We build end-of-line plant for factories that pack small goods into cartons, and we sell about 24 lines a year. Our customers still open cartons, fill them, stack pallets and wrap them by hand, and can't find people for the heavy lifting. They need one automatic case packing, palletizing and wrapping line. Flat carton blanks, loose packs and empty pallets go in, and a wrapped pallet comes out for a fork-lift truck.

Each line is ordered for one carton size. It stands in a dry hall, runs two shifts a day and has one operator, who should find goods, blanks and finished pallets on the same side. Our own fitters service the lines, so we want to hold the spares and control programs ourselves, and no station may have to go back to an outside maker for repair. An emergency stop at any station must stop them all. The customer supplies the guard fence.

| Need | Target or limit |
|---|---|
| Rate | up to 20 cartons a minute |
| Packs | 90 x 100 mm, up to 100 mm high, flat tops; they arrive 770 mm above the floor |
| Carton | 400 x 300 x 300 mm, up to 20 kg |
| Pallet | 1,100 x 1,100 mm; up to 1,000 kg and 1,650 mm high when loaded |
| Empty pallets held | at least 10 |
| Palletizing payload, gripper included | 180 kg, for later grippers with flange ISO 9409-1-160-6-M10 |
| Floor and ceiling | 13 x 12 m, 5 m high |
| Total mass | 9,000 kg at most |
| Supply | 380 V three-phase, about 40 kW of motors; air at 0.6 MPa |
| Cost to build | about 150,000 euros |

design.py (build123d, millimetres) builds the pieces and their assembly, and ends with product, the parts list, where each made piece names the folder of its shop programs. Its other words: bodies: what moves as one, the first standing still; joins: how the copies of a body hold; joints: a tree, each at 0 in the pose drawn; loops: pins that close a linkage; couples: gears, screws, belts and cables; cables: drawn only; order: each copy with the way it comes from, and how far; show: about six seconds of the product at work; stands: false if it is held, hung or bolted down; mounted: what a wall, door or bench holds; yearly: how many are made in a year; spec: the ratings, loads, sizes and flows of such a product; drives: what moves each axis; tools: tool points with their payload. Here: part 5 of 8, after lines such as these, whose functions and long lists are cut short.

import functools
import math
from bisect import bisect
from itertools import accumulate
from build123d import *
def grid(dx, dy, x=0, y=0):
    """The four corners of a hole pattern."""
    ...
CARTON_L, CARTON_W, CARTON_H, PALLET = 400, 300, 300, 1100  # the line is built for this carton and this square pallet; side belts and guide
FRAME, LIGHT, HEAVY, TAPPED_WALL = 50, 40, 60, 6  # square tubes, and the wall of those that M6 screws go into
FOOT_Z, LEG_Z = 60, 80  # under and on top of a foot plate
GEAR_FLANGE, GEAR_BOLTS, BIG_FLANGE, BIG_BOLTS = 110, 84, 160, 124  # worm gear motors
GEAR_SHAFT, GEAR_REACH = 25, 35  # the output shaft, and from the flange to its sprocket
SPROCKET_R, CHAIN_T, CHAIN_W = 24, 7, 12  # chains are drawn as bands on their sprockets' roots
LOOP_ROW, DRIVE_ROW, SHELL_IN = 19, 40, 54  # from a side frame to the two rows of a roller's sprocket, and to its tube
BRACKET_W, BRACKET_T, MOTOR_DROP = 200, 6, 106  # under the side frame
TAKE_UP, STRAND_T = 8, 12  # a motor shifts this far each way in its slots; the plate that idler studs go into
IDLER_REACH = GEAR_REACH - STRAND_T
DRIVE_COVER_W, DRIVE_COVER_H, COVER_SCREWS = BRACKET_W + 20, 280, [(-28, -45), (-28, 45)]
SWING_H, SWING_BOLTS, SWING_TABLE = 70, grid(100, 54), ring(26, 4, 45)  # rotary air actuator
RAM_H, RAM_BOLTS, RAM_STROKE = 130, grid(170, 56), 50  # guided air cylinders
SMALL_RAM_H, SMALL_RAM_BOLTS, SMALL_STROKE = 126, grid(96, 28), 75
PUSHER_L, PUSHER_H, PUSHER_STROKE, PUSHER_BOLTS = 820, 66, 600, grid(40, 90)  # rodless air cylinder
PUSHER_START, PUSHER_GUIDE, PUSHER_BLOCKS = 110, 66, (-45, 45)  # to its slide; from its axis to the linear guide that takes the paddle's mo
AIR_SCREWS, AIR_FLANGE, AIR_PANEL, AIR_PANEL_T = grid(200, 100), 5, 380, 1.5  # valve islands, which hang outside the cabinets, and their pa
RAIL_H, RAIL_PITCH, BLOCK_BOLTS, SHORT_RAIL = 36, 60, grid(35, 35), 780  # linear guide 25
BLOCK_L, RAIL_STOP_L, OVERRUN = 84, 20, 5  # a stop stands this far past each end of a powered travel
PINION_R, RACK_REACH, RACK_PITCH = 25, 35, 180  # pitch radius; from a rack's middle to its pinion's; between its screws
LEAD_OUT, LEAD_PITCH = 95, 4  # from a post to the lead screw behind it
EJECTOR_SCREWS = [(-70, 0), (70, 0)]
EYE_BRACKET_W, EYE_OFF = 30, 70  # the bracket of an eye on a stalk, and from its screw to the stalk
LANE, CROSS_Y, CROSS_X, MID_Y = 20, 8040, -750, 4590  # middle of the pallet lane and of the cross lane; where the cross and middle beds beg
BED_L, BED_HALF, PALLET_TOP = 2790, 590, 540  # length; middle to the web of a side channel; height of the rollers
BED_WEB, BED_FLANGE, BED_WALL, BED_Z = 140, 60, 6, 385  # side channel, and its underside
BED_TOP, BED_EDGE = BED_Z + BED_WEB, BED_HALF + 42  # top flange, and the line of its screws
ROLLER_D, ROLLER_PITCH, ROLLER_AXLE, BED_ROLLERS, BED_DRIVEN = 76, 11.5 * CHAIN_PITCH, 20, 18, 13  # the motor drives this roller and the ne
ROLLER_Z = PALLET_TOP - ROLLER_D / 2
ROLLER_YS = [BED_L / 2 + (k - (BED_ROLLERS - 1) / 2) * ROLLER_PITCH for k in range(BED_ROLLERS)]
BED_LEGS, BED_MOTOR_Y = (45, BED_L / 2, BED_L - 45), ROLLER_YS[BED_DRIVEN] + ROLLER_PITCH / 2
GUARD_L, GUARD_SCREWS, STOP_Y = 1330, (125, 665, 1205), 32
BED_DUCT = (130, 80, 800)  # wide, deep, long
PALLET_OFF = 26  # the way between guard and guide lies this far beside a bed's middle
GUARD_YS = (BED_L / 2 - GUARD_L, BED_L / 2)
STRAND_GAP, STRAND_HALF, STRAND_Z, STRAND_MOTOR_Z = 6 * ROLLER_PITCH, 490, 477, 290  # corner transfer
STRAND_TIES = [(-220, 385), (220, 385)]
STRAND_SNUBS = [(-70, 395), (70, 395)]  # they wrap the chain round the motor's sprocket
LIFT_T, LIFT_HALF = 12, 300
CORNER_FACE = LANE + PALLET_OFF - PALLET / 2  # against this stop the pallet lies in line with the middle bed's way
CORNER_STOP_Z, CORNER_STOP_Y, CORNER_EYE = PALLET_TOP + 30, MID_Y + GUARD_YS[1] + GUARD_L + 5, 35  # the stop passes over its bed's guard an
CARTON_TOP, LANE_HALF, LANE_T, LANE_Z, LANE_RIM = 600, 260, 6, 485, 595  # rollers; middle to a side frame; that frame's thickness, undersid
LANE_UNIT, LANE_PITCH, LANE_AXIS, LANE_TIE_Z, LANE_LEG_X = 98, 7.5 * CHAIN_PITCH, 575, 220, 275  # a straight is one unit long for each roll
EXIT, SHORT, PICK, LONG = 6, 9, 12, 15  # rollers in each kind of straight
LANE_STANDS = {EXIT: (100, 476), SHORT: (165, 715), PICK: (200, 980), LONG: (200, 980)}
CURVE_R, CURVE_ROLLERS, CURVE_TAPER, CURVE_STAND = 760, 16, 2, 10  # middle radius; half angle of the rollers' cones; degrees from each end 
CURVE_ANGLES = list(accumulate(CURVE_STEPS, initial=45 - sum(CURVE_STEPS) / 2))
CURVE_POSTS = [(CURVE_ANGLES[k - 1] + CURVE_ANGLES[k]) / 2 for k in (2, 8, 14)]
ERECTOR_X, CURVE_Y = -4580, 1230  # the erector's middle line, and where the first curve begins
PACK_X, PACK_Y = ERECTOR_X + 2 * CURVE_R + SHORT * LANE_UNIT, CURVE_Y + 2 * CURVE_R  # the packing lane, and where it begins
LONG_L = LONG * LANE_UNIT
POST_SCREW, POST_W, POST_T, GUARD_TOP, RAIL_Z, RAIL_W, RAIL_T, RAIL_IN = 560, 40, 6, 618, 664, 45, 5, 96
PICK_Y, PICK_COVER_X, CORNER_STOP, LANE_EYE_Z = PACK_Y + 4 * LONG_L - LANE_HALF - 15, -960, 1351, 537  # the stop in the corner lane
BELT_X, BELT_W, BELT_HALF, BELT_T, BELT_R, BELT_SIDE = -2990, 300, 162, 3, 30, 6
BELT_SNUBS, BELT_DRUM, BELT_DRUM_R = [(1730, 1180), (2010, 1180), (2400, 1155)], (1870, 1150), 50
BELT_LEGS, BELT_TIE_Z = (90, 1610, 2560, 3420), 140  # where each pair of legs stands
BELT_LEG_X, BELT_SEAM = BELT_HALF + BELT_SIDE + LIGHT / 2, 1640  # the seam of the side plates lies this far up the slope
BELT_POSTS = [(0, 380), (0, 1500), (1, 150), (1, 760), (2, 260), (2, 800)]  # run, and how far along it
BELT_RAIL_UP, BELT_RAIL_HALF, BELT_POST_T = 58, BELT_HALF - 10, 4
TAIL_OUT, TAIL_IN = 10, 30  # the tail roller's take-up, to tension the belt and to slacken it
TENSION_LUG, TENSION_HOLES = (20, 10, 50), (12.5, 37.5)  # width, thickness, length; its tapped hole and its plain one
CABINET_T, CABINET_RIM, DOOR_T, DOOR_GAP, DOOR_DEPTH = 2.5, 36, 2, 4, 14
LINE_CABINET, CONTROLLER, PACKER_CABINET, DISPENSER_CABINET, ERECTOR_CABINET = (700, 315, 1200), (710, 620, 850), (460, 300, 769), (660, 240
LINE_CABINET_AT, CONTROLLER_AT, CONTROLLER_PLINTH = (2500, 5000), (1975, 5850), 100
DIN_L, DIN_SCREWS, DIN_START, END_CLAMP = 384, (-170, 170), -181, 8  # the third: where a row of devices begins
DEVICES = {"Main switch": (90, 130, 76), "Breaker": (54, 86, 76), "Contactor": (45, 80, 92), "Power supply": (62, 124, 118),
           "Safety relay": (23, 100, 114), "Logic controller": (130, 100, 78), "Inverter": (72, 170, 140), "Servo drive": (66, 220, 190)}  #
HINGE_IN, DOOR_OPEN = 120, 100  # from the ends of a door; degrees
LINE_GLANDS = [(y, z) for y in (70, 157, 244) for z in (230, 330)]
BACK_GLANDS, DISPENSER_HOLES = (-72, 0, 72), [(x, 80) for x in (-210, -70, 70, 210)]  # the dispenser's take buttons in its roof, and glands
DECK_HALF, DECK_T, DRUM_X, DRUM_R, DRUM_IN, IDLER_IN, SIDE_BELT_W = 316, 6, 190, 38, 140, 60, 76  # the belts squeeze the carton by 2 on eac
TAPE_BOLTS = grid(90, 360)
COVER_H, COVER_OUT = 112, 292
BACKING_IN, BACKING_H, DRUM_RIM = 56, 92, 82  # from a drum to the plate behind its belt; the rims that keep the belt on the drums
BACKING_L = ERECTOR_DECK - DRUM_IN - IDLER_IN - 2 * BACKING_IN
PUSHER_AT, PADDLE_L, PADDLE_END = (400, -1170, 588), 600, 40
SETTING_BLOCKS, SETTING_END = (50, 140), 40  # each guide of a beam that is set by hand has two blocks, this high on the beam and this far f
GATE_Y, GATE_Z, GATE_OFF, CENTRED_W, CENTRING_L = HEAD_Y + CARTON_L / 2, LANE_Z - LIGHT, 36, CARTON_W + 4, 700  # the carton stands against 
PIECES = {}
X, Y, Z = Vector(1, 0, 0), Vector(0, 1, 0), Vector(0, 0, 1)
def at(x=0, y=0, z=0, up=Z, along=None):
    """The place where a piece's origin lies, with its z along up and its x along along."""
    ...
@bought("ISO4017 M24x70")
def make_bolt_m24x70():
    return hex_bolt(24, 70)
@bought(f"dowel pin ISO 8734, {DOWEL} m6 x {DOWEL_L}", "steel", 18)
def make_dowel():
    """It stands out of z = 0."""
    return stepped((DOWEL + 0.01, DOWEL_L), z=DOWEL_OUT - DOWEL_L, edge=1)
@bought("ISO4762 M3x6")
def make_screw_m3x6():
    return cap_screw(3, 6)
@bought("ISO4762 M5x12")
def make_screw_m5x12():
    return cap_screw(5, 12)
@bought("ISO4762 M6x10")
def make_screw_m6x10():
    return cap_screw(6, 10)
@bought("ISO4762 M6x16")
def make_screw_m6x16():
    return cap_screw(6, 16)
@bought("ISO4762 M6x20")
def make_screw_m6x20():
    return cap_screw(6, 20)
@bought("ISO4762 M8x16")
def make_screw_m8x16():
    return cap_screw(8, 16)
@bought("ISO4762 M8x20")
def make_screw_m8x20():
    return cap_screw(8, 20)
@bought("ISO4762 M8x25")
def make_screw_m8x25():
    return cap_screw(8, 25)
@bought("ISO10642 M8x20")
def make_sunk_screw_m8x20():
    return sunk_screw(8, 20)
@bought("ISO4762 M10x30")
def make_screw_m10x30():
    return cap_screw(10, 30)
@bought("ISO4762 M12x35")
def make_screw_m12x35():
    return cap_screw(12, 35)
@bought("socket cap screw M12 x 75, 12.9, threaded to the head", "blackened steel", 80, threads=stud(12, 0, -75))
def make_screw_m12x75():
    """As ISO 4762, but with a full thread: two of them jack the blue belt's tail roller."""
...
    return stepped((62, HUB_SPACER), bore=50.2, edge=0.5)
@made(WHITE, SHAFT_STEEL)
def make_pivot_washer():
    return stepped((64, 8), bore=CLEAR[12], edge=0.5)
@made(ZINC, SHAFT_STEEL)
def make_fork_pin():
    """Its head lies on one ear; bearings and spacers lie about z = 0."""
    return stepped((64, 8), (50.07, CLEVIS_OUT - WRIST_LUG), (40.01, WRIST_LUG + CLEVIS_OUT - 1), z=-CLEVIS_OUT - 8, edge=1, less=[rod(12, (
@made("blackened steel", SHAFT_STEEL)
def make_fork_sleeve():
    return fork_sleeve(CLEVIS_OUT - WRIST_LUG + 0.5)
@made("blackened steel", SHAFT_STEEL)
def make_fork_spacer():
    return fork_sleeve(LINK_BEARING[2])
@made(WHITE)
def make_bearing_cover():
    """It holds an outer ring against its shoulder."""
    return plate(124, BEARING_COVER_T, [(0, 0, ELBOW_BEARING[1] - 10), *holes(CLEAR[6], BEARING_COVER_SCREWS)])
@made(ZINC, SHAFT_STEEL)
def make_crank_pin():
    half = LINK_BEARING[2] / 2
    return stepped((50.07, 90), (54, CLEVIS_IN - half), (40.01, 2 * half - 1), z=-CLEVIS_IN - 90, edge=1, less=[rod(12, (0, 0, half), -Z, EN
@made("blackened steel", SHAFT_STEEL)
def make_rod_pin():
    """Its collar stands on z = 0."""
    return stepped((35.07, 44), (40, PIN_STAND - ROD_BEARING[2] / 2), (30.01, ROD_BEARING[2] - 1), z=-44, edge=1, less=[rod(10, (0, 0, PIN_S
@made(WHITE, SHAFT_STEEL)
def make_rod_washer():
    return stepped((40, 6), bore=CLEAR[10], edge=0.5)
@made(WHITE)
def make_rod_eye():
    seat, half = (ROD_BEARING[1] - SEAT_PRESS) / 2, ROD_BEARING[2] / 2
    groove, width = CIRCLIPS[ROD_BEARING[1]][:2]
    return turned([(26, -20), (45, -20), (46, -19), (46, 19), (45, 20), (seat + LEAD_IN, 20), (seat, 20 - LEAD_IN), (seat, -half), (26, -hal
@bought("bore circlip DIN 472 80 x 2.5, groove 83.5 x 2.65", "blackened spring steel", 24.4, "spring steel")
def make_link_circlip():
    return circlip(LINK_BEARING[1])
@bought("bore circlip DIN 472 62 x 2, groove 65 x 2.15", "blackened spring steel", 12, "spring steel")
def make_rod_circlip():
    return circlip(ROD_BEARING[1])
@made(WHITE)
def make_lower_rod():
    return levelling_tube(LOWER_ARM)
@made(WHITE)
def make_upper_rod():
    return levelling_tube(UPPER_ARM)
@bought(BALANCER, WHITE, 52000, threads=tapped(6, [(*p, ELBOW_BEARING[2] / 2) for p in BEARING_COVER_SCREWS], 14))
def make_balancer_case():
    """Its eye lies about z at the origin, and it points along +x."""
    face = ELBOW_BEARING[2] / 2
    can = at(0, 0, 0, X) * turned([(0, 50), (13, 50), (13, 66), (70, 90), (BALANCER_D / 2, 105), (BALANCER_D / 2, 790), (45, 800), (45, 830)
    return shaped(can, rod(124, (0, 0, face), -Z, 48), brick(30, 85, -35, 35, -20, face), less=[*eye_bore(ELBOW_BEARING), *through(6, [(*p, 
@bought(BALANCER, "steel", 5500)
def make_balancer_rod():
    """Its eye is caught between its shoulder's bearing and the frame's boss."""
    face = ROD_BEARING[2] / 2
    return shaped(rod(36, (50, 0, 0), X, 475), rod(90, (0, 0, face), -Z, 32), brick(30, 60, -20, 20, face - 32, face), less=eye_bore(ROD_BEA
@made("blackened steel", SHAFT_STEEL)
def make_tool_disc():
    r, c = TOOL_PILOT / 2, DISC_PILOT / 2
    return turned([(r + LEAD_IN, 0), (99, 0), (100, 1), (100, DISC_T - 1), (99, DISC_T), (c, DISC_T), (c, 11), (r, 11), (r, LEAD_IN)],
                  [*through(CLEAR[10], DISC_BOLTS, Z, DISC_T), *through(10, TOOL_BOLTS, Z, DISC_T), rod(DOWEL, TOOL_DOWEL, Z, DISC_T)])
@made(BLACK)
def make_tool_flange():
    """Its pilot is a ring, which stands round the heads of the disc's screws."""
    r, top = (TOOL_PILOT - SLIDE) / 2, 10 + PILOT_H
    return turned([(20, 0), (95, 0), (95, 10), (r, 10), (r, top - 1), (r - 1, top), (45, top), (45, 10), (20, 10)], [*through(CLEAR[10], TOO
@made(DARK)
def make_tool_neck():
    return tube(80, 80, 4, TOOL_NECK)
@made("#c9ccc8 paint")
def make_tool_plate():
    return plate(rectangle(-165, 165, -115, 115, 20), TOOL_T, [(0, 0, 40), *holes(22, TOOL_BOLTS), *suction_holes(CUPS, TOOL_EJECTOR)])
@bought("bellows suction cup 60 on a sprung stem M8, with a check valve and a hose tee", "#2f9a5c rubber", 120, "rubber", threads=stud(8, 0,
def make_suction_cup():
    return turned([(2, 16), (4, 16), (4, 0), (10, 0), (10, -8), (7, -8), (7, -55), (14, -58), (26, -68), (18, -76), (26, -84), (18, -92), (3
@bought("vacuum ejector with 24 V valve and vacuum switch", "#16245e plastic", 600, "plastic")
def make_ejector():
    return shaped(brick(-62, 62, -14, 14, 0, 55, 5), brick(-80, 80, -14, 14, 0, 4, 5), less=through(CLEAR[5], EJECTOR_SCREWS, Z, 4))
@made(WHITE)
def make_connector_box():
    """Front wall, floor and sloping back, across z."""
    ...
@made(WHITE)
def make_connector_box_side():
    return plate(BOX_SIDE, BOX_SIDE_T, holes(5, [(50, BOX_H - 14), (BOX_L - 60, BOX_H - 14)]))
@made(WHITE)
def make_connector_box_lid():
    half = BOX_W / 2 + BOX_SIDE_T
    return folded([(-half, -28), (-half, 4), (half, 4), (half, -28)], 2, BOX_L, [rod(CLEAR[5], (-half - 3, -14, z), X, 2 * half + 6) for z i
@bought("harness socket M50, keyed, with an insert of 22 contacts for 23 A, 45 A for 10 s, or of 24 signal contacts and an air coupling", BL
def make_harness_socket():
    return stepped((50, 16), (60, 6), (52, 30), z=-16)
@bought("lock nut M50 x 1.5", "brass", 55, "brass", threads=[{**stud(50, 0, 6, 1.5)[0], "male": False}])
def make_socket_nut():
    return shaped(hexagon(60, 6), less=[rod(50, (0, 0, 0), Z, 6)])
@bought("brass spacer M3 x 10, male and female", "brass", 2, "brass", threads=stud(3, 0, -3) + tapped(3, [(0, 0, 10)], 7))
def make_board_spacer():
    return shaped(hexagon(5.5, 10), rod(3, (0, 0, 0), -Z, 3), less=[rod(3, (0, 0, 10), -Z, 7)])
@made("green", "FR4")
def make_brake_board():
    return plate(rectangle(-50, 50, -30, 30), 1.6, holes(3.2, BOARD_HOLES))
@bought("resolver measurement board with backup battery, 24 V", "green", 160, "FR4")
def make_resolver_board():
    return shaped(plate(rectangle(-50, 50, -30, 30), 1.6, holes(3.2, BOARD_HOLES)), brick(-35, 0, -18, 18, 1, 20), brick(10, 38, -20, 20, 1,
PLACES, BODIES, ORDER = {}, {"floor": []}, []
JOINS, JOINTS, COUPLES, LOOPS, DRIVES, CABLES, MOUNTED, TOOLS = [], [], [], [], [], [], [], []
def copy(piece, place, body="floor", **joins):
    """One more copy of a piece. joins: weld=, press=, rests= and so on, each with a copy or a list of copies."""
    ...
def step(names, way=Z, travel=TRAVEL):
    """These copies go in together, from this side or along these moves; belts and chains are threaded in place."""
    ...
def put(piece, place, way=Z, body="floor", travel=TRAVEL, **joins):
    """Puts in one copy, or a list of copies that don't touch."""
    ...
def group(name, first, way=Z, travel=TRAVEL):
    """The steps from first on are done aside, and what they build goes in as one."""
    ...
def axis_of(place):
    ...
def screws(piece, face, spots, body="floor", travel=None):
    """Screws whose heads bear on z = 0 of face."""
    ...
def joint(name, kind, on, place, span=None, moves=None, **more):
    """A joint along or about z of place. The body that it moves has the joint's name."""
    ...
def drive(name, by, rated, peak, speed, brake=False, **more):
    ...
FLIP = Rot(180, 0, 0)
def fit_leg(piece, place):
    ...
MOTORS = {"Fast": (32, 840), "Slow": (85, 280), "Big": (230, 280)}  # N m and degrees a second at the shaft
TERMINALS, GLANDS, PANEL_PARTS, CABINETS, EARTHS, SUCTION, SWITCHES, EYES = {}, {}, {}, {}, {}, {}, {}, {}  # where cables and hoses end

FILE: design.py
def fit_motor(name, kind, place, wall, on="floor", wheel="Sprocket", drives=True, then=(), whole=False, screw="Screw M8x20"):
    """A gear motor that is screwed behind a plate of this thickness, and taken out by the moves then, whole with its wheel or not; returns that wheel, and its two parts."""
    big, first = kind == "Big", len(ORDER)
    there = wheel not in PIECES
    parts = step([copy(kind + " motor", place, on), copy(kind + " motor shaft", place, name, press=[wheel] * there)], [-axis_of(place) * 46, *then])
    if whole:
        wheel, there = put(wheel, place, axis_of(place), name, 32, press=parts[1]), True
        group(name, first, [-axis_of(place) * 50, *then])
    bolts = BIG_BOLTS if big else GEAR_BOLTS
    screws("Screw M10x30" if big else screw, place * Pos(0, 0, wall), grid(bolts, bolts), on)
    joint(name, "hinge", on, place)
    if drives:
        drive(name, parts, MOTORS[kind][0], 2 * MOTORS[kind][0], MOTORS[kind][1], kind != "Fast")
    TERMINALS[name] = (on, place * {"Big": at(165, 115, -88, Y, Z), "Geared servo": at(0, 66, -215, Y, Z)}.get(kind, at(140, 90, -63, Y, Z)))
    return wheel if there else put(wheel, place, axis_of(place), name, 32, press=parts[1]), parts


def fit_rollers(name, piece, axle, places, way, on="floor", travel=200, **joins):
    """Rollers on their fixed axles; returns each one's joint and copy."""
    rollers, parts = [], []
    for k, place in enumerate(places, 1):
        body = joint(f"{name} {k}", "hinge", on, place)
        parts += [copy(axle, place, on, **joins), copy(piece, place, body)]
        rollers.append((body, parts[-1]))
    step(parts, way, travel)
    return rollers


def fit_chain(piece, place, driver, followers, on="floor", behind=()):
    """A chain or belt from one wheel to others; each is its joint and its copy. Those behind it turn the other way."""
    band = put(piece, place, "threaded", on)
    COUPLES.extend({"follows": body, "drive": driver[0], "between": [wheel, driver[1]], "belt": band, **({"crossed": True} if (body, wheel) in behind else {})}
                   for body, wheel in [*followers, *behind])
    return band


def between(first, second):
    """The place of a chain round two sprockets."""
    return at(*(first.position + second.position) / 2, axis_of(first) + axis_of(second), second.position - first.position)


def fit_loops(piece, rollers, places, half, driven, on="floor", rows=(LOOP_ROW, LOOP_ROW)):
    """Chains from roller to roller, outward from the two that the motor drives. rows: of the first chain before them, and after them."""
    bands = []
    for run, row in ((range(driven, -1, -1), rows[0]), (range(driven + 1, len(rollers)), rows[1])):
        for a, b in zip(run, run[1:]):
            bands.append(copy(piece, between(*(places[k] * Pos(0, 0, row - half) for k in (a, b))), on))
            COUPLES.append({"follows": rollers[b][0], "drive": rollers[a][0], "between": [rollers[b][1], rollers[a][1]], "belt": bands[-1]})
            row = LOOP_ROW + DRIVE_ROW - row
    step(bands, "threaded")


def fit_bracket(name, kind, under, frame):
    """The gear motor under a side frame; returns its sprocket."""
    put("Motor bracket", under * at(0, BRACKET_W / 2, 0, -Y, X), -Z, travel=20, weld=frame)
    return fit_motor(name, kind, under * at(DRIVE_ROW + GEAR_REACH, 0, -MOTOR_DROP, -X, Y), BRACKET_T)[0]


def fit_drive(name, sprocket, under, piece, rollers, cover="Drive cover"):
    """The chain from that sprocket up and round two rollers, and its cover."""
    fit_chain(piece, under * at(DRIVE_ROW, 0, -MOTOR_DROP, X, Y), (name, sprocket), rollers)
    put(cover, under * at(0, DRIVE_COVER_W / 2, 0, -Y, X), -Plane(under).x_dir, travel=130)
    screws("Screw M6x10", under * Pos(0, 0, -BRACKET_T - 3) * FLIP, COVER_SCREWS)


def fit_idler(name, place, on="floor"):
    wheel = step([copy("Idler stud", place, on), copy("Idler sprocket", place, joint(name, "hinge", on, place))], axis_of(place), 12)[1]
    return name, wheel


def fit_flange_bearing(place, wall, on, body):
    step([copy("Flange bearing", place, on), copy("Flange bearing ring", place, body)], axis_of(place), 60)
    screws("Screw M8x16", place * Pos(0, 0, -wall) * FLIP, grid(GEAR_BOLTS, GEAR_BOLTS), on)


def fit_swing(name, place, wall, span, on="floor", **more):
    """A rotary actuator on a plate of this thickness; returns the face of its table."""
    parts = step([copy("Swing case", place, on), copy("Swing table", place, name)], axis_of(place), 20)
    screws("Screw M8x20", place * Pos(0, 0, -wall) * FLIP, SWING_BOLTS, on)
    drive(joint(name, "hinge", on, place, span, **more), parts, 20, 23, 180)
    TERMINALS[name] = (on, place * at(0, 40, 30, Y))
    return place * Pos(0, 0, SWING_H)


def fit_rams(name, places, wall, on, travel=None):
    """Guided cylinders that move one body; their screws come through a plate of this thickness."""
    for place in places:
        parts = step([copy("Ram case", place, on), copy("Ram plate", place, name)], axis_of(place), 20)
        screws("Screw M10x30", place * Pos(0, 0, -wall) * FLIP, RAM_BOLTS, on, travel)
    drive(joint(name, "slide", on, places[0], (0, RAM_STROKE)), parts, 4000 * len(places), 4700 * len(places), 100)
    TERMINALS.update({name + " second" * k: (on, place * at(105, 0, 20, X)) for k, place in enumerate(places)})


def fit_gate_ram(name, place, carrier):
    """On a bracket that is welded to its carrier; returns the face of its plate."""
    put("Folder bracket", place * Pos(0, 0, -8), -Z, travel=20, weld=carrier)
    parts = step([copy("Small ram case", place), copy("Small ram plate", place, name)], Z, 20)
    screws("Screw M8x20", place * Pos(0, 0, -8) * FLIP, SWING_BOLTS)
    drive(joint(name, "slide", "floor", place, (0, SMALL_STROKE)), parts, 400, 480, 200)
    TERMINALS[name] = ("floor", place * at(60, 0, 20, X))
    return place * Pos(0, 0, SMALL_RAM_H)


def fit_pusher(name, place, wall):
    """A rodless cylinder on a plate of this thickness; returns the face of its slide."""
    slide = place * Pos(0, PUSHER_START)
    parts = step([copy("Pusher barrel", place), copy("Pusher slide", slide, name)], axis_of(place), 20)
    screws("Screw M8x20", place * Pos(0, 0, -wall) * Rot(0, 180, 0), PUSHER_FEET)
    drive(joint(name, "slide", "floor", slide * at(up=Y), (0, PUSHER_STROKE)), parts, 400, 480, 800)
    TERMINALS[name] = ("floor", place * at(0, 0, 30, -Y))
    return slide * Pos(0, 0, PUSHER_H)


def fit_rail(piece, length, place, spots, on, body, span=None, then=()):
    """A linear guide. The rail gets all its screws; then its blocks slide on to these spots, between stops past the ends of their span; then: the rest of their way, outward. Returns the blocks' faces."""
    rail, along = put(piece, place, axis_of(place), on, 20), Plane(place).y_dir
    screws("Screw M6x20", place * Pos(0, 0, 13), [(0, y) for y in rail_holes(length)], on, 35)
    riders, past = [("Guide block", y, body, {}) for y in spots], (BLOCK_L + RAIL_STOP_L) / 2 + OVERRUN
    if span:
        riders += [("Rail stop", y, on, {"clamp": rail}) for y in (spots[0] + span[0] - past, spots[-1] + span[1] + past)]
    for rider, y, carrier, joins in sorted(riders, key=lambda r: -r[1]):
        put(rider, place * Pos(0, y), [-along * (y + BLOCK_L / 2 + 3), axis_of(place) * 30, *then], carrier, **joins)
    return [place * Pos(0, y, RAIL_H) for y in spots]


def fit_rack(piece, length, place, body, way=None):
    name = put(piece, place, [way or axis_of(place) * 20], body)
    screws("Screw M6x20", place * Pos(0, 0, 12), [(0, y) for y in rack_holes(length)], body, 30)
    return name


def fit_pinion(name, kind, place, on, force, speed, whole=False, then=()):
    """The braked motor whose pinion moves the slide of this name."""
    wheel, parts = fit_motor(name + " motor", kind, place, BRACKET_T, on, "Pinion", False, then, whole)
    drive(name, parts, force, 2 * force, speed, True)
    return wheel


def mesh(name, wheel, bar, sense):
    COUPLES.append({"follows": name + " motor", "drive": name, "ratio": sense * math.degrees(1 / PINION_R), "between": [wheel, bar], "unit": True})


def fit_suction(body, face, cups, t, ejector, way):
    """Suction cups under a plate whose lower face is z = 0, and their ejector on it."""
    put("Suction cup", [face * Pos(*p) for p in cups], -axis_of(face), body, 25)
    seat = face * Pos(*ejector, t)
    put("Ejector", seat, way, body, 100)
    screws("Screw M5x12", seat * Pos(0, 0, 4), EJECTOR_SCREWS, body, 65)
    TERMINALS[body + " ejector"], SUCTION[body] = (body, seat * Pos(0, 0, 55)), [seat * Pos(62, 0, 20), seat * Pos(110, 0, 20), *[face * Pos(*p, 19) for p in cups]]


def fit_setting(name, post, guides, rail_z, z, top, span, way, carried):
    """A beam on guides behind one post or two, set by a hand crank; post lies on the first one's face at the floor, and carried welds on what the beam bears."""
    faces = [face for x in guides for face in fit_rail("Short rail", SHORT_RAIL, post * at(x, 0, rail_z, Y, -X), [z + up - rail_z for up in SETTING_BLOCKS], "floor", name)]
    first = len(ORDER)
    carried(put("Press beam", post * at(-SETTING_END, RAIL_H, z, X, Y), body=name))
    group(name, first, way)
    for face in faces:
        screws("Screw M6x16", face * Pos(0, 0, 6), BLOCK_BOLTS, name)
    seat, crank = post * Pos(0, LEAD_OUT, z + 6), post * Pos(0, LEAD_OUT, top)
    nut = put("Lead nut", seat, body=name, travel=50)
    screws("Screw M6x16", seat * Pos(0, 0, 8), NUT_BOLTS, name, 30)
    screw, _ = step([copy("Lead screw", crank * Rot(0, 0, -40), name + " crank"), copy("Lead screw bearing", crank)], Z, 720)
    screws("Screw M6x16", crank * Pos(0, 0, 10), [(0, 30), (0, -30)])
    joint(name + " crank", "hinge", "floor", crank)
    joint(name, "slide", "floor", seat, span, holds_by=[nut, screw])
    COUPLES.append({"follows": name + " crank", "drive": name, "ratio": -360 / LEAD_PITCH, "between": [screw, nut], "unit": True})


def fit_through(piece, places, wall, body="floor", also=(), nut="Lock nut"):
    """Panel parts, each with its lock nut behind the wall."""
    out = axis_of(places[0])
    step([copy(p, place, body) for place in places for p in (piece, *also)], out, 50)
    put(nut, [place * Pos(0, 0, -wall - 6) for place in places], -out, body, 45)


def fit_glands(cabinet, places, wall=CABINET_T, body="floor"):
    GLANDS.setdefault(cabinet, []).extend(places)
    fit_through("Gland", places, wall, body, nut="Socket nut")


def fit_switch(name, piece, place, carrier=None, body="floor", travel=27):
    """A switch that looks along z of place; it gets a plate of its own if there is a carrier to weld that to."""
    if carrier:
        put("Switch plate", place, Plane(place).x_dir, body, 20, weld=carrier)
    put(piece, place, axis_of(place), body, travel)
    put("Switch nut", place * Pos(0, 0, -8), -axis_of(place), body, 23)
    SWITCHES[name] = (body, place)


def fit_eye(name, seat, way, carrier):
    """An eye on its stalk, which looks along x of seat, on a bracket that is welded to its carrier."""
    put("Eye bracket", seat, way, travel=50, weld=carrier)
    EYES[name] = [seat * Pos(-EYE_OFF, 0, 8)]
    put("Photo eye", EYES[name], travel=30)


def fit_air(name, place, sheet=0):
    """A valve island on a tapped plate, or with nuts behind sheet of this thickness."""
    put("Valve island", place, axis_of(place), travel=40)
    screws("Screw M5x12", place * Pos(0, 0, AIR_FLANGE), AIR_SCREWS, travel=70)
    if sheet:
        put("Nut M5", [place * Pos(*p, -sheet) * FLIP for p in AIR_SCREWS], -axis_of(place), travel=50)
    for port, p, way in (("inlet", (-94, 0, 40), -X), ("valves", (45, -42, 18), -Y), ("plug", (45, 42, 18), Y)):
        TERMINALS[f"{name} {port}"] = ("floor", place * at(*p, way))


def fit_tower(cabinet, place, wall):
    PANEL_PARTS[cabinet + " tower"] = place
    fit_through("Tower stem", [place], wall, also=("Green lamp", "Amber lamp", "Red lamp"))


def fit_bed(name, bed, guides=(0, 1), eyes=(), brackets=True, covers=(500, 2050), stays=(), closed=False, stop=False, corner=False):
    """A pallet bed along y of bed, with its chains on the -x side; returns the other side's channel."""
    across, ties = Plane(bed).x_dir, []
    for y in BED_LEGS:
        legs = []
        for side in (-1, 1):
            here = bed * Pos(side * (BED_HALF + 30), y) * Rot(0, 0, 90 - 90 * side)
            MOUNTED.append(put("Bed foot", here, travel=100))
            legs.append(put("Bed leg", here * Pos(0, 0, 10), travel=100, weld=MOUNTED[-1]))
            put("Bed leg cap", here * Pos(3, 0, BED_Z - 12), travel=100, weld=legs[-1])
        ties.append(put("Bed tie", [bed * at(-BED_HALF, y, z, X, Z) for z in (170, BED_Z - 45)], [-Plane(bed).y_dir * 100 if y == BED_LEGS[-1] else Z * 400], weld=legs))
    if corner:
        horns = put("Stop bracket", [at(CORNER_FACE, CROSS_Y + y, 0, -Y, X) for y in (-450, 450)], X, travel=20, weld=ties[0])
    under, middle = bed * Pos(-BED_HALF, BED_MOTOR_Y, BED_Z), BED_Z + BED_WEB / 2
    left = put("Bed channel", bed * at(-BED_HALF, BED_L, middle, -Y, Z), travel=100)
    if corner:
        perch = bed * Pos(-BED_EDGE, CORNER_FACE + CORNER_EYE - CROSS_X, BED_TOP - BED_WALL - 8)
        put("Eye bracket", perch, -Z, travel=50, weld=left)
    sprocket = fit_bracket(name, "Slow", under, left)
    screws("Screw M12x35", bed * Pos(0, 0, BED_Z + BED_WALL), [(-BED_HALF - 33, y) for y in BED_LEGS])
    places = [bed * at(0, y, ROLLER_Z, X) for y in ROLLER_YS]
    rollers = fit_rollers(name + " roller", "Pallet roller", "Pallet axle", places, across, travel=30)
    first = len(ORDER)
    right = put("Bed channel", bed * at(BED_HALF, 0, middle, Y, Z))
    put("Bed terminal cover", [bed * at(BED_HALF, y + 130, BED_Z, -Y, X) for y in covers], -Z, travel=20, weld=right)
    if stop:
        put("Bed duct", bed * at(BED_HALF + 10 - BED_DUCT[2], covers[0], BED_Z, X, Y), -Z, travel=20, weld=right)
    group(name + " channel", first, across, 30)
    screws("Screw M12x35", bed * Pos(0, 0, BED_Z + BED_WALL), [(BED_HALF + 33, y) for y in BED_LEGS])
    fit_drive(name, sprocket, under, "Bed drive chain", rollers[BED_DRIVEN:BED_DRIVEN + 2])
    fit_loops("Bed chain", rollers, places, BED_HALF, BED_DRIVEN)
    top, spots = bed * Pos(0, 0, BED_TOP), [(-BED_EDGE, a + b) for a in GUARD_YS for b in GUARD_SCREWS]
    for y in GUARD_YS:
        put("Bed guard", top * at(-BED_EDGE, y + GUARD_L, 0, -Y, X), travel=100)
    if brackets:
        put("Eye bracket", [top * Pos(*p, 2) for p in spots], travel=100)
    screws("Screw M6x16" if brackets else "Screw M6x10", top * Pos(0, 0, 10 if brackets else 2), spots)
    if eyes:
        EYES[name] = [top * Pos(-BED_EDGE - EYE_OFF, spots[k][1], 10) for k in eyes]
        put("Photo eye", EYES[name], travel=30)
    for k in guides:
        put("Bed guide", top * at(BED_EDGE, GUARD_YS[k], 0, Y, -X), travel=100)
        screws("Screw M6x10", top * Pos(BED_EDGE, GUARD_YS[k], 3), [(0, y) for y in GUARD_SCREWS if (k, y) not in stays])
    for k, y in stays:
        seat = top * Pos(BED_EDGE, GUARD_YS[k] + y, 3) * Rot(0, 0, 180)
        put("Eye bracket", seat, travel=100)
        screws("Screw M6x16", seat * Pos(0, 0, 8), [(0, 0)])
    if closed:
        put("Guard end", bed * at(-BED_HALF, 0, BED_Z, -Y, X), -Plane(bed).y_dir, travel=10, weld=left)
    if stop:
        put("Bed stop", top * at(-BED_HALF - BED_FLANGE, STOP_Y, 20, X, Z), travel=100)
        screws("Screw M6x10", top * Pos(0, STOP_Y, 3), [(-BED_EDGE, 0), (BED_EDGE, 0)], travel=60)
    if corner:
        put("Bed stop", at(CORNER_FACE - HEAVY / 2, CORNER_STOP_Y, CORNER_STOP_Z + LIGHT / 2, Y, Z), travel=100, weld=horns)
        EYES[name] = [perch * Pos(-EYE_OFF, 0, 8)]
        put("Photo eye", EYES[name], travel=30)
    return right


def fit_transfer():
    """Two chain strands that rise between the rollers of the corner."""
    here, body = Pos(CROSS_X + ROLLER_YS[4] + ROLLER_PITCH / 2, CROSS_Y - PALLET_OFF), "corner lift"
    pads = put("Foot plate", [here * Pos(*p) for p in grid(520, 2 * LIFT_HALF + 20)], travel=100)
    MOUNTED.extend(pads)
    put("Lift table", here * Pos(0, 0, LEG_Z - FOOT_Z), travel=100, weld=pads)
    fit_rams(body, [here * Pos(x, 0, LIFT_Z - RAM_H) for x in (-260, 260)], LIFT_T, "floor")
    first = len(ORDER)
    table = put("Lift table", here * Pos(0, 0, LIFT_Z), body=body, travel=100)
    faces = [here * Rot(0, 0, turn) * at(STRAND_FACE, 0, 0, X, Y) for turn in (0, 180)]
    beams = put("Strand beam", [face * Pos(0, 0, -STRAND_T) for face in faces], body=body, travel=100, weld=table)
    for face, beam in zip(faces, beams):
        put("Strand track", face * at(35 - STRAND_HALF, STRAND_Z + SPROCKET_R - 6, 15, X, Z), axis_of(face), body, 20, weld=beam)
    put("Strand tie", [here * at(STRAND_T - STRAND_FACE, y, z, X, Y) for y, z in STRAND_TIES], body=body, travel=150, weld=beams)
    group("lift table", first, Z, 100)
    screws("Screw M10x30", here * Pos(0, 0, LIFT_Z + LIFT_T), LIFT_RAMS, body)
    for name, face in zip(("right strand", "left strand"), faces):
        sprocket, _ = fit_motor(name, "Slow", face * Pos(0, STRAND_MOTOR_Z, -STRAND_T), STRAND_T, body, then=[Plane(face).x_dir * -125, Z * 300])
        idlers = [fit_idler(f"{name} idler {k}", face * Pos(*p), body) for k, p in enumerate([*STRAND_ENDS, *STRAND_SNUBS], 1)]
        fit_chain("Strand chain", face * Pos(0, 0, IDLER_REACH), (name, sprocket), idlers[:2], body, idlers[2:])


fit_transfer()
fit_bed("outfeed", Pos(LANE, 0), guides=(1,), eyes=(0, 3), stays=[(1, y) for y in GUARD_SCREWS[1:]], closed=True, stop=True)
fit_bed("corner bed", Pos(CROSS_X, CROSS_Y) * Rot(0, 0, -90), guides=(1,), covers=(2100,), corner=True)
fit_bed("middle bed", Pos(LANE, MID_Y), eyes=(0, 3), covers=(900, 2050), stays=[(1, GUARD_SCREWS[1])], closed=True)
DISPENSER_BED = Pos(CROSS_X + BED_L + 2, CROSS_Y) * Rot(0, 0, -90)
DISPENSER_CHANNEL = fit_bed("dispenser bed", DISPENSER_BED, brackets=False, covers=(1860,))


def fit_stand(here):
    """Two legs across x of here; returns the bearer and the tie."""
    legs = [fit_leg("Lane leg", here * Pos(s * LANE_LEG_X, 0)) for s in (-1, 1)]
    tie = put("Lane tie", here * at(LIGHT / 2 - LANE_LEG_X, 0, LANE_TIE_Z, X), travel=400, weld=legs)
    return put("Lane bearer", here * at(-LANE_LEG_X - LIGHT / 2, 0, LANE_Z - LIGHT / 2, X), travel=100, weld=legs), tie


def fit_guide(name, rail, place, seats):
    """A guide rail on its posts; each seat lies on the outside of a side frame, with +x inward."""
    first = len(ORDER)
    posts = put("Rail post", [seat * at(0, POST_W / 2, 0, -Y, X) for seat in seats])
    guide = put(rail, place, weld=posts)
    group(name, first, Z, 200)
    for seat in seats:
        screws("Screw M6x16", seat * at(-POST_T, 0, POST_SCREW, -X), [(0, 0)])
    return guide


def fit_straight(name, kind, count, lane, rails=(None, None), driven=3, stop=None, eye=None):
    """A straight along y of lane, with its chain on the -x side; rails: on that side and on the other; eye: its side, and how far along. Returns its frames and its rails."""
    length, face, guides = count * LANE_UNIT, LANE_HALF + LANE_T, []
    bearers, ties = zip(*[fit_stand(lane * Pos(0, y)) for y in LANE_STANDS[count]])
    put({EXIT: "Short tie", SHORT: "Lane tie"}.get(count, "Long spine"), lane * at(0, LANE_STANDS[count][0] + LIGHT / 2, LANE_TIE_Z, Y), travel=100, weld=ties)
    frames = put(kind + " frame", [lane * at(x, 0, 0, X, Y) for x in (-face, LANE_HALF)], travel=100, weld=bearers)
    if stop:
        put("Carton stop", lane * at(0, stop + 6, 0, -Y, X), travel=200, weld=frames)
    if eye:
        seat = lane * Pos(eye[0] * (face + 16), eye[1], LANE_EYE_Z) * Rot(0, 0, 90 + 90 * eye[0])
        fit_eye(name, seat, -Plane(seat).x_dir, frames[eye[0] > 0])
    under = lane * Pos(-LANE_HALF, roller_spots(count)[driven] + LANE_PITCH / 2, LANE_Z)
    sprocket = fit_bracket(name, "Fast", under, frames[0])
    places = [lane * at(0, y, LANE_AXIS, X) for y in roller_spots(count)]
    rollers = fit_rollers(name + " roller", "Carton roller", "Carton axle", places, Z, rests=frames)
    fit_drive(name, sprocket, under, "Lane drive chain", rollers[driven:driven + 2])
    fit_loops("Lane chain", rollers, places, LANE_HALF, driven)
    for part, start in guard_starts(count):
        put({EXIT: "Exit guard", SHORT: "Short guard"}[part], lane * at(-face, start + part * LANE_UNIT, 0, -Y, X), travel=100)
    for side, rail in zip((-1, 1), rails):
        seats = [lane * Pos(side * (face + (side < 0) * 2), y) * Rot(0, 0, 90 + 90 * side) for y in post_spots(count)]
        if rail:
            start = (length - (LONG_L if rail.startswith("Long") else SHORT * LANE_UNIT)) / 2 + 1
            guides.append(fit_guide(f"{name} guide {side}", rail, lane * at(side * (face - RAIL_IN), start, RAIL_Z + RAIL_W / 2, Y, X), seats))
    if spots := [(y, 0) for y in guard_spots(count) if not (rails[0] and y in post_spots(count))]:
        screws("Screw M6x10", lane * at(-face - 2, 0, POST_SCREW, -X, Y), spots)
    return frames, guides


def fit_packing_stop(frames, rails):
    """The guides centre the carton under the head, and the gate stops it there."""
    for s, rail in zip((1, -1), rails):
        start = Pos(PACK_X + s * (LANE_HALF + LANE_T - RAIL_IN - RAIL_T / 2), GATE_Y - CENTRING_L, RAIL_Z + RAIL_W / 2)
        put("Centring guide", start * at(0, 0, -s * RAIL_W / 2, s * Z, Y), travel=100, weld=rail)
    bearer = put("Lane bearer", at(PACK_X - LANE_LEG_X - LIGHT / 2, GATE_Y - 30, GATE_Z + LIGHT / 2, X), -Z, travel=20, weld=frames)
    face = fit_gate_ram("carton gate", Pos(PACK_X, GATE_Y + GATE_OFF, GATE_Z) * Rot(0, 0, 180), bearer)
    put("Carton gate", face * at(120, GATE_OFF, 0, -X, -Y), body="carton gate", travel=150)
    screws("Screw M8x16", face * Pos(0, 0, 4), SMALL_RAM_BOLTS, "carton gate")


def fit_curve(name, centre, outer, inner, driven):
    """A quarter turn from +x of centre on. driven is odd: there the chain lies in the motor's row."""
    stands = [centre * on_curve(a) for a in (CURVE_STAND, 90 - CURVE_STAND)]
    bearers, ties = zip(*[fit_stand(here) for here in stands])
    half = put("Curve spine", stands[0] * at(0, -LIGHT / 2, LANE_TIE_Z, -Y, X), travel=100, weld=ties[0])
    put("Curve spine", stands[1] * at(0, LIGHT / 2, LANE_TIE_Z, Y, X), travel=100, weld=[ties[1], half])
    frames = [put(piece, centre, travel=100, weld=bearers) for piece in ("Outer frame", "Inner frame")]
    places = [centre * cone_place(a) for a in CURVE_ANGLES]
    under = between(*(places[k] * Pos(0, 0, DRIVE_ROW - LANE_HALF) for k in (driven + 1, driven))) * at(0, -CONE_DROP, -DRIVE_ROW, Y, Z)
    sprocket = fit_bracket(name, "Fast", under, frames[0])
    rollers = fit_rollers(name + " roller", "Cone roller", "Cone axle", places, Z, rests=frames)
    fit_drive(name, sprocket, under, "Curve drive chain", rollers[driven:driven + 2], "Curve drive cover")
    fit_loops("Curve chain", rollers, places, LANE_HALF, driven)
    first = len(ORDER)
    put("Curve guard top", centre, weld=put("Curve guard side", centre))
    group(name + " guard", first, Z, 100)
    fit_guide(name + " outer guide", outer, centre, [centre * on_curve(a) * Pos(CURVE_R - CURVE_OUT - 2, 0) for a in CURVE_POSTS])
    fit_guide(name + " inner guide", inner, centre, [centre * on_curve(a) * Pos(CURVE_R - CURVE_IN + POST_W ** 2 / (8 * CURVE_IN), 0) * Rot(0, 0, 180) for a in CURVE_POSTS])


FIRST_CURVE, SECOND_CURVE = Pos(ERECTOR_X + CURVE_R, CURVE_Y) * Rot(0, 0, 90), Pos(PACK_X - CURVE_R, PACK_Y) * Rot(0, 0, -90)
fit_straight("exit", "Exit", EXIT, Pos(ERECTOR_X, CURVE_Y - EXIT * LANE_UNIT), driven=2)
fit_curve("first curve", FIRST_CURVE, "Outer black rail", "Inner light rail", 9)
fit_straight("link lane", "Short", SHORT, Pos(ERECTOR_X + CURVE_R, CURVE_Y + CURVE_R) * Rot(0, 0, -90), ("Short black rail", "Short light rail"))
fit_curve("second curve", SECOND_CURVE, "Outer light rail", "Inner black rail", 5)
fit_packing_stop(*fit_straight("packing lane", "Long", LONG, Pos(PACK_X, PACK_Y + LONG_L) * Rot(0, 0, 180), ("Long light rail", "Long black rail"), eye=(-1, 90)))
fit_straight("sealer lane", "Long", LONG, Pos(PACK_X, PACK_Y + 2 * LONG_L) * Rot(0, 0, 180), ("Long light rail", "Long black rail"), 7)
CORNER_FRAMES, _ = fit_straight("corner lane", "Long", LONG, Pos(PACK_X, PACK_Y + 3 * LONG_L), driven=7, stop=CORNER_STOP, eye=(-1, CORNER_STOP - CARTON_L - 20))
PICK_FRAMES, _ = fit_straight("pick bed", "Pick", PICK, Pos(PACK_X + LANE_LEG_X + 25, PICK_Y) * Rot(0, 0, -90), ("Short black rail", None), 5, PICK * LANE_UNIT - 6, (1, PICK * LANE_UNIT - 60))
put("Drive cover", at(PICK_COVER_X - DRIVE_COVER_W, PICK_Y - LANE_HALF + 36, LANE_Z + BRACKET_T, X, Y), -Z, travel=20, weld=PICK_FRAMES[1])


def fit_belt():
    here = Pos(BELT_X, 0)
    side = here * at(up=X)  # x along the belt, y up, z across
    legs, ties = {}, []
    for k, (piece, y) in enumerate(zip(("Long spine", "Light beam", "Light beam", "Middle tie"), BELT_LEGS)):
        legs[k] = [fit_leg(piece, here * Pos(s * BELT_LEG_X, y)) for s in (-1, 1)]
        ties.append(put("Short tie", here * at(LIGHT / 2 - BELT_LEG_X, y, BELT_TIE_Z, X), -Y, travel=60, weld=legs[k]))
    for k, piece in enumerate(("Long tie", "Middle tie")):
        put(piece, here * at(0, BELT_LEGS[k] + LIGHT / 2, BELT_TIE_Z, Y), X, travel=60, weld=ties[k:k + 2])
    plates = []
    for s, z in enumerate((-BELT_HALF - BELT_SIDE, BELT_HALF)):
        rear = put("Belt rear side", side * Pos(0, 0, z), travel=300, weld=[legs[k][s] for k in (1, 2, 3)])
        plates.append((put("Belt front side", side * Pos(0, 0, z), -Y, travel=100, weld=[legs[0][s], rear]), rear))
    runs = [side * Pos(*start) * Rot(0, 0, slope) for (start, _), slope in zip(BELT_RUNS, BELT_SLOPES)]
    motor = side * Pos(*BELT_DRUM, -BELT_HALF - BELT_SIDE)
    spots = [*BELT_TOPS, *BELT_SNUBS]
    rollers = fit_rollers("belt roller", "Belt roller", "Belt axle", [side * Pos(*p) for p in spots], Z)
    screws("Screw M8x20", side * Pos(0, 0, BELT_HALF + BELT_SIDE), spots[1:])
    screws("Screw M8x20", side * Pos(0, 0, -BELT_HALF - BELT_SIDE) * FLIP, [(x, -y) for x, y in spots[1:]])
    wide, t, _ = TENSION_LUG
    for s, (front, _) in zip((-1, 1), plates):
        outside = BELT_HALF + BELT_SIDE
        put("Tension lug", runs[0] * at(TAIL_IN + wide / 2 + t / 2 + 2, TENSION_HOLES[0], s * (outside + wide / 2), -Y, Z), s * X, travel=20, weld=front)
        put("Tension lug", runs[0] * at(0, -TENSION_HOLES[1], s * (outside + t / 2), Y, X), s * X, travel=20)
        screws("Screw M8x25", runs[0] * at(0, 0, s * (outside + t), s * Z), [(0, 0)])
        screws("Screw M12x75", runs[0] * at(wide / 2 + 75, 0, s * (outside + wide / 2), X), [(0, 0)], travel=50)
    drum = put("Belt drum", motor, -Z, "blue belt", 200)
    fit_motor("blue belt", "Fast", motor, BELT_SIDE, wheel=drum)
    put("Drum journal", motor * Pos(0, 0, BELT_W - 34), X, "blue belt", 120, press=drum)
    fit_flange_bearing(motor * Pos(0, 0, 2 * (BELT_HALF + BELT_SIDE)), BELT_SIDE, "floor", "blue belt")
    for k, share in ((0, 0.27), (0, 0.74), (1, 0.5), (2, 0.5)):
        put("Level slider", runs[k] * at(share * math.dist(*BELT_RUNS[k]), BELT_R - 3.3, 0, Y, X), travel=100, weld=[p[k > 0] for p in plates])
    fit_chain("Blue belt", side, ("blue belt", drum), rollers[:len(BELT_TOPS)], behind=rollers[len(BELT_TOPS):])
    for s, colour in ((-1, "black"), (1, "light")):
        for part, posts in (("front", BELT_POSTS[:2]), ("rear", BELT_POSTS[2:])):
            seats = [runs[k] * at(along, 0, s * (BELT_HALF + BELT_SIDE), Y, -s * Z) for k, along in posts]
            first = len(ORDER)
            put(f"Belt {part} {colour} rail", side * Pos(0, 0, s * BELT_RAIL_HALF - RAIL_T / 2), weld=put("Belt post", [seat * at(0, POST_W / 2, 0, -Y, X) for seat in seats]))
            group(f"belt {part} {colour} guide", first, s * X, 100)
            for seat in seats:
                screws("Screw M6x10", seat * at(-BELT_POST_T, 0, 8, -X), [(0, 0)])


fit_belt()


def fit_catches(place, size, floor, leaves=1):
    x = door_size(size, leaves)[0] - 60 + CABINET_RIM - size[0] / 2
    put("Door catch", [place * Pos(s * x, DOOR_DEPTH) for s in (1, -1)[:leaves]], -Plane(place).y_dir, travel=50, weld=floor)


def fit_shell(name, place, floor, roof, size, floor_t=3, leaves=1, posts=(), **joins):
    """Floor, shell, roof and door catches of a cabinet, welded; returns the shell."""
    base = put(floor, place * Pos(0, 0, -floor_t), travel=100, **joins)
    shell = put(name, place, travel=100, weld=[base, *posts])
    put(roof, place * Pos(0, 0, size[2]), travel=20, weld=shell)
    fit_catches(place, size, base, leaves)
    return shell

def fit_gear(name, place, size, *rows):
    """Rails on the back wall, with the devices of each row between two end clamps."""
    out, across, devices = -Plane(place).y_dir, Plane(place).x_dir, []
    CABINETS[name] = (place * at(0, size[1] - CABINET_T, 0, -Y, X), devices)
    for z, row in zip(din_levels(size), rows):
        wall = place * at(0, size[1] - CABINET_T, z, -Y, X)
        rail = put("Din rail", wall, out, travel=size[1])
        screws("Screw M5x12", wall * Pos(0, 0, 1), [(x, 0) for x in DIN_SCREWS], travel=size[1])
        put("Nut M5", [wall * Pos(x, 0, -CABINET_T) * FLIP for x in DIN_SCREWS], -out, travel=10)
        starts = list(accumulate((DEVICES[piece][0] + 0.2 for piece in row), initial=DIN_START))
        devices += [(piece, x + DEVICES[piece][0] / 2, z) for piece, x in zip(row, starts)]
        for piece, x in zip(row, starts):
            put(piece, wall * Pos(x, 0), out, travel=size[1], snap=rail)
        for s, x in ((-1, starts[0] - END_CLAMP - 0.2), (1, starts[-1])):
            put("End clamp", wall * Pos(x, 0), [across * (s * (DIN_L / 2 + 10) - x), out * 200, across * -25 * s, out * size[1]], clamp=rail)


def fit_door(name, piece, place, size, shell, leaves=1, right=False, parts=(), screen=None, lock="Door handle"):
    """A door on two hinges, with its handle and the parts (piece, spot) in its face."""
    w, h = door_size(size, leaves)
    hinge = place * Pos(0, 0, size[2] / 2) * Rot(0, 180 * right, 0) * Pos(CABINET_RIM + DOOR_GAP / 2 - size[0] / 2, 0)
    face, out = hinge * at(DOOR_GAP / 2 + w / 2, 0, 0, Y, X), -Plane(place).y_dir
    first = len(ORDER)
    leaf = put(piece, face, body=name)
    for z in (HINGE_IN - h / 2, h / 2 - HINGE_IN):
        step([copy("Hinge pin leaf", hinge * Pos(0, 0, z), weld=shell), copy("Hinge door leaf", hinge * Pos(0, 0, z), name, weld=leaf)], out, 20)
    for part, spot in [(lock, (w / 2 - 42, 0)), *parts]:
        fit_through(part, [face * Pos(*spot) * FLIP * Rot(0, 0, 180 * right)], DOOR_T, name)
    EARTHS[name] = (face * Pos(40 - w / 2, 0, DOOR_T), hinge * at(CABINET_T - CABINET_RIM - DOOR_GAP / 2, 70, 0, X))
    PANEL_PARTS[name] = [face * Pos(*spot, 45) for part, spot in parts if part.endswith("button")] + ([face * Pos(*screen)] if screen else [])
    if screen:
        put("Touch screen", face * Pos(*screen) * FLIP, out, name, 30)
        screws("Screw M5x12", face * Pos(*screen, DOOR_T), grid(170, 110), name)
    group(name, first, out, 100)
    joint(name, "hinge", "floor", hinge * Pos(0, -7) * FLIP, (0, DOOR_OPEN), holds_by="hand")
    return face


SWITCHGEAR, CONTROLS = ["Breaker", "Contactor", "Contactor", "Power supply"], ["Safety relay", "Logic controller"]


def fit_cabinets():
    line = Pos(*LINE_CABINET_AT, LEG_Z) * Rot(0, 0, -90)
    MOUNTED.extend(put("Levelling foot", [line * Pos(*p, -LEG_Z) for p in grid(600, 230, 0, LINE_CABINET[1] / 2)], travel=200))
    shell = fit_shell("Line cabinet", line, "Line cabinet floor", "Line cabinet roof", LINE_CABINET, LEG_Z - FOOT_Z)
    fit_glands("line", [line * at(LINE_SIDE, *p, X) for p in LINE_GLANDS])
    fit_tower("line", line * Pos(*LINE_TOWER, LINE_CABINET[2] + 3), 3)
    fit_gear("line", line, LINE_CABINET, ["Breaker"] * 5 + ["Contactor"] * 2, ["Inverter"] * 4, ["Inverter"] * 4, ["Main switch", "Power supply", "Safety relay", "Logic controller"])
    fit_door("line cabinet door", "Line cabinet door", line, LINE_CABINET, shell,
             parts=[("Main switch handle", MAIN_HANDLE), ("Stop button", (0, -380)), ("Green button", (-80, -260)), ("Red button", (80, -260))])

    box = Pos(*CONTROLLER_AT, CONTROLLER_PLINTH)
    plinths = put("Controller plinth", [box * at(-CONTROLLER[0] / 2, y, -CONTROLLER_PLINTH / 2 - 1.5, X) for y in (30, CONTROLLER[1] - 30)], travel=100)
    MOUNTED.extend(plinths)  # the controller is welded to them, and stands on the floor by its weight
    shell = fit_shell("Controller cabinet", box, "Controller end", "Controller end", CONTROLLER, weld=plinths)
    fit_glands("controller", [box * at(x, CONTROLLER[1], 50, Y) for x in BACK_GLANDS])
    fit_gear("controller", box, CONTROLLER, ["Servo drive"] * 4, [*SWITCHGEAR, *CONTROLS])
    fit_door("controller door", "Controller door", box, CONTROLLER, shell, parts=[("Stop button", (-200, -300))])


fit_cabinets()


def fit_side_belt(name, piece, place, idlers, kind="Fast", **motor):
    """A belt round the drum of the motor at place, and idlers at these spots; the plate's far face is z = 0 of place."""
    drum, _ = fit_motor(name, kind, place, DECK_T, wheel="Side drum", **motor)
    rollers = fit_rollers(name + " idler", "Side idler", "Side idler axle", [place * Pos(*p, DECK_T) for p in idlers], axis_of(place), travel=120)
    screws("Screw M8x20", place * FLIP, [(x, -y) for x, y in idlers])
    return fit_chain(piece, place * Pos(0, 0, 20 + SIDE_BELT_W / 2), (name, drum), rollers)


def fit_tape_head(place, body="floor"):
    put("Tape head", place, axis_of(place), body, 80)
    screws("Screw M6x10", place * Pos(0, 0, 4), TAPE_BOLTS, body)


def fit_table(kind, start, length, bars, eye=None):
    """A taping table along y of start; eye: how far along it one stands on the left belt's cover."""
    top = start * Pos(0, 0, CARTON_TOP)
    bed = put(kind + " deck", top * Pos(0, 0, -DECK_T), travel=100, weld=bars)
    for y in sorted({IDLER_IN + BACKING_IN + BACKING_L / 2, length - DRUM_IN - BACKING_IN - BACKING_L / 2}):
        put("Belt backing", [top * at(s * (DRUM_X - DRUM_R), y + s * BACKING_L / 2, 0, -s * Y, s * X) for s in (-1, 1)], travel=100, weld=bed)
    fit_tape_head(top * Pos(0, length / 2, -DECK_T) * FLIP)
    for s, side in ((-1, "left"), (1, "right")):
        fit_side_belt(f"{kind.lower()} {side} belt", kind + " belt", top * at(s * DRUM_X, length - DRUM_IN, -DECK_T, Z, -Y), [(length - DRUM_IN - IDLER_IN, 0)],
                      then=[-Y * 200, X * s * 400], screw="Sunk screw M8x20")
        first = len(ORDER)
        cover = put(kind + " belt cover", top * at(s * COVER_OUT, length / 2 - s * (length / 2 - 20), 0, s * Y, -s * X), travel=130)
        if eye and s < 0:
            fit_eye(kind.lower(), top * Pos(25 - COVER_OUT, eye, COVER_H + 2), Z, cover)
            group("cover with its eye", first, Z, 130)
    screws("Screw M6x10", top * Pos(0, 0, 2), deck_screws(length))


def fit_flap(name, piece, place, span, turn, on="floor"):
    """A flap on a rotary actuator, which is screwed to the bracket behind place."""
    table = fit_swing(name, place, 8, span, on) * Rot(0, 0, turn)
    put(piece, table * at(0, -38, 0, Y, X), [axis_of(table) * 4, Z * 240], name)
    screws("Screw M8x16", table * Pos(0, 0, 4), SWING_TABLE, name)


def fit_paddle(name, place, side, bed):
    """A rodless cylinder and a linear guide on their bed, and the paddle, which reaches out to this side. The cylinder's end caps are the stops."""
    start, high = (PUSHER_L - SHORT_RAIL) / 2, PUSHER_H - RAIL_H
    rail = place * Pos(side * PUSHER_GUIDE, start, high)
    put("Guide riser", rail * at(0, 0, -high / 2, Y, -X), travel=40, weld=bed)
    faces = fit_rail("Short rail", SHORT_RAIL, rail, [PUSHER_START - start + y for y in PUSHER_BLOCKS], "floor", name, then=[Z * 30, Plane(place).y_dir * 400])
    slide = fit_pusher(name, place, 8)
    put("Paddle", slide * at(-PADDLE_END if side > 0 else PADDLE_END - PADDLE_L, 0, 0, X, Y), body=name, travel=40)
    screws("Screw M8x16", slide * Pos(0, 0, 5), PUSHER_BOLTS, name)
    for face in faces:
        screws("Screw M6x10", face * Pos(0, 0, 5), BLOCK_BOLTS, name)
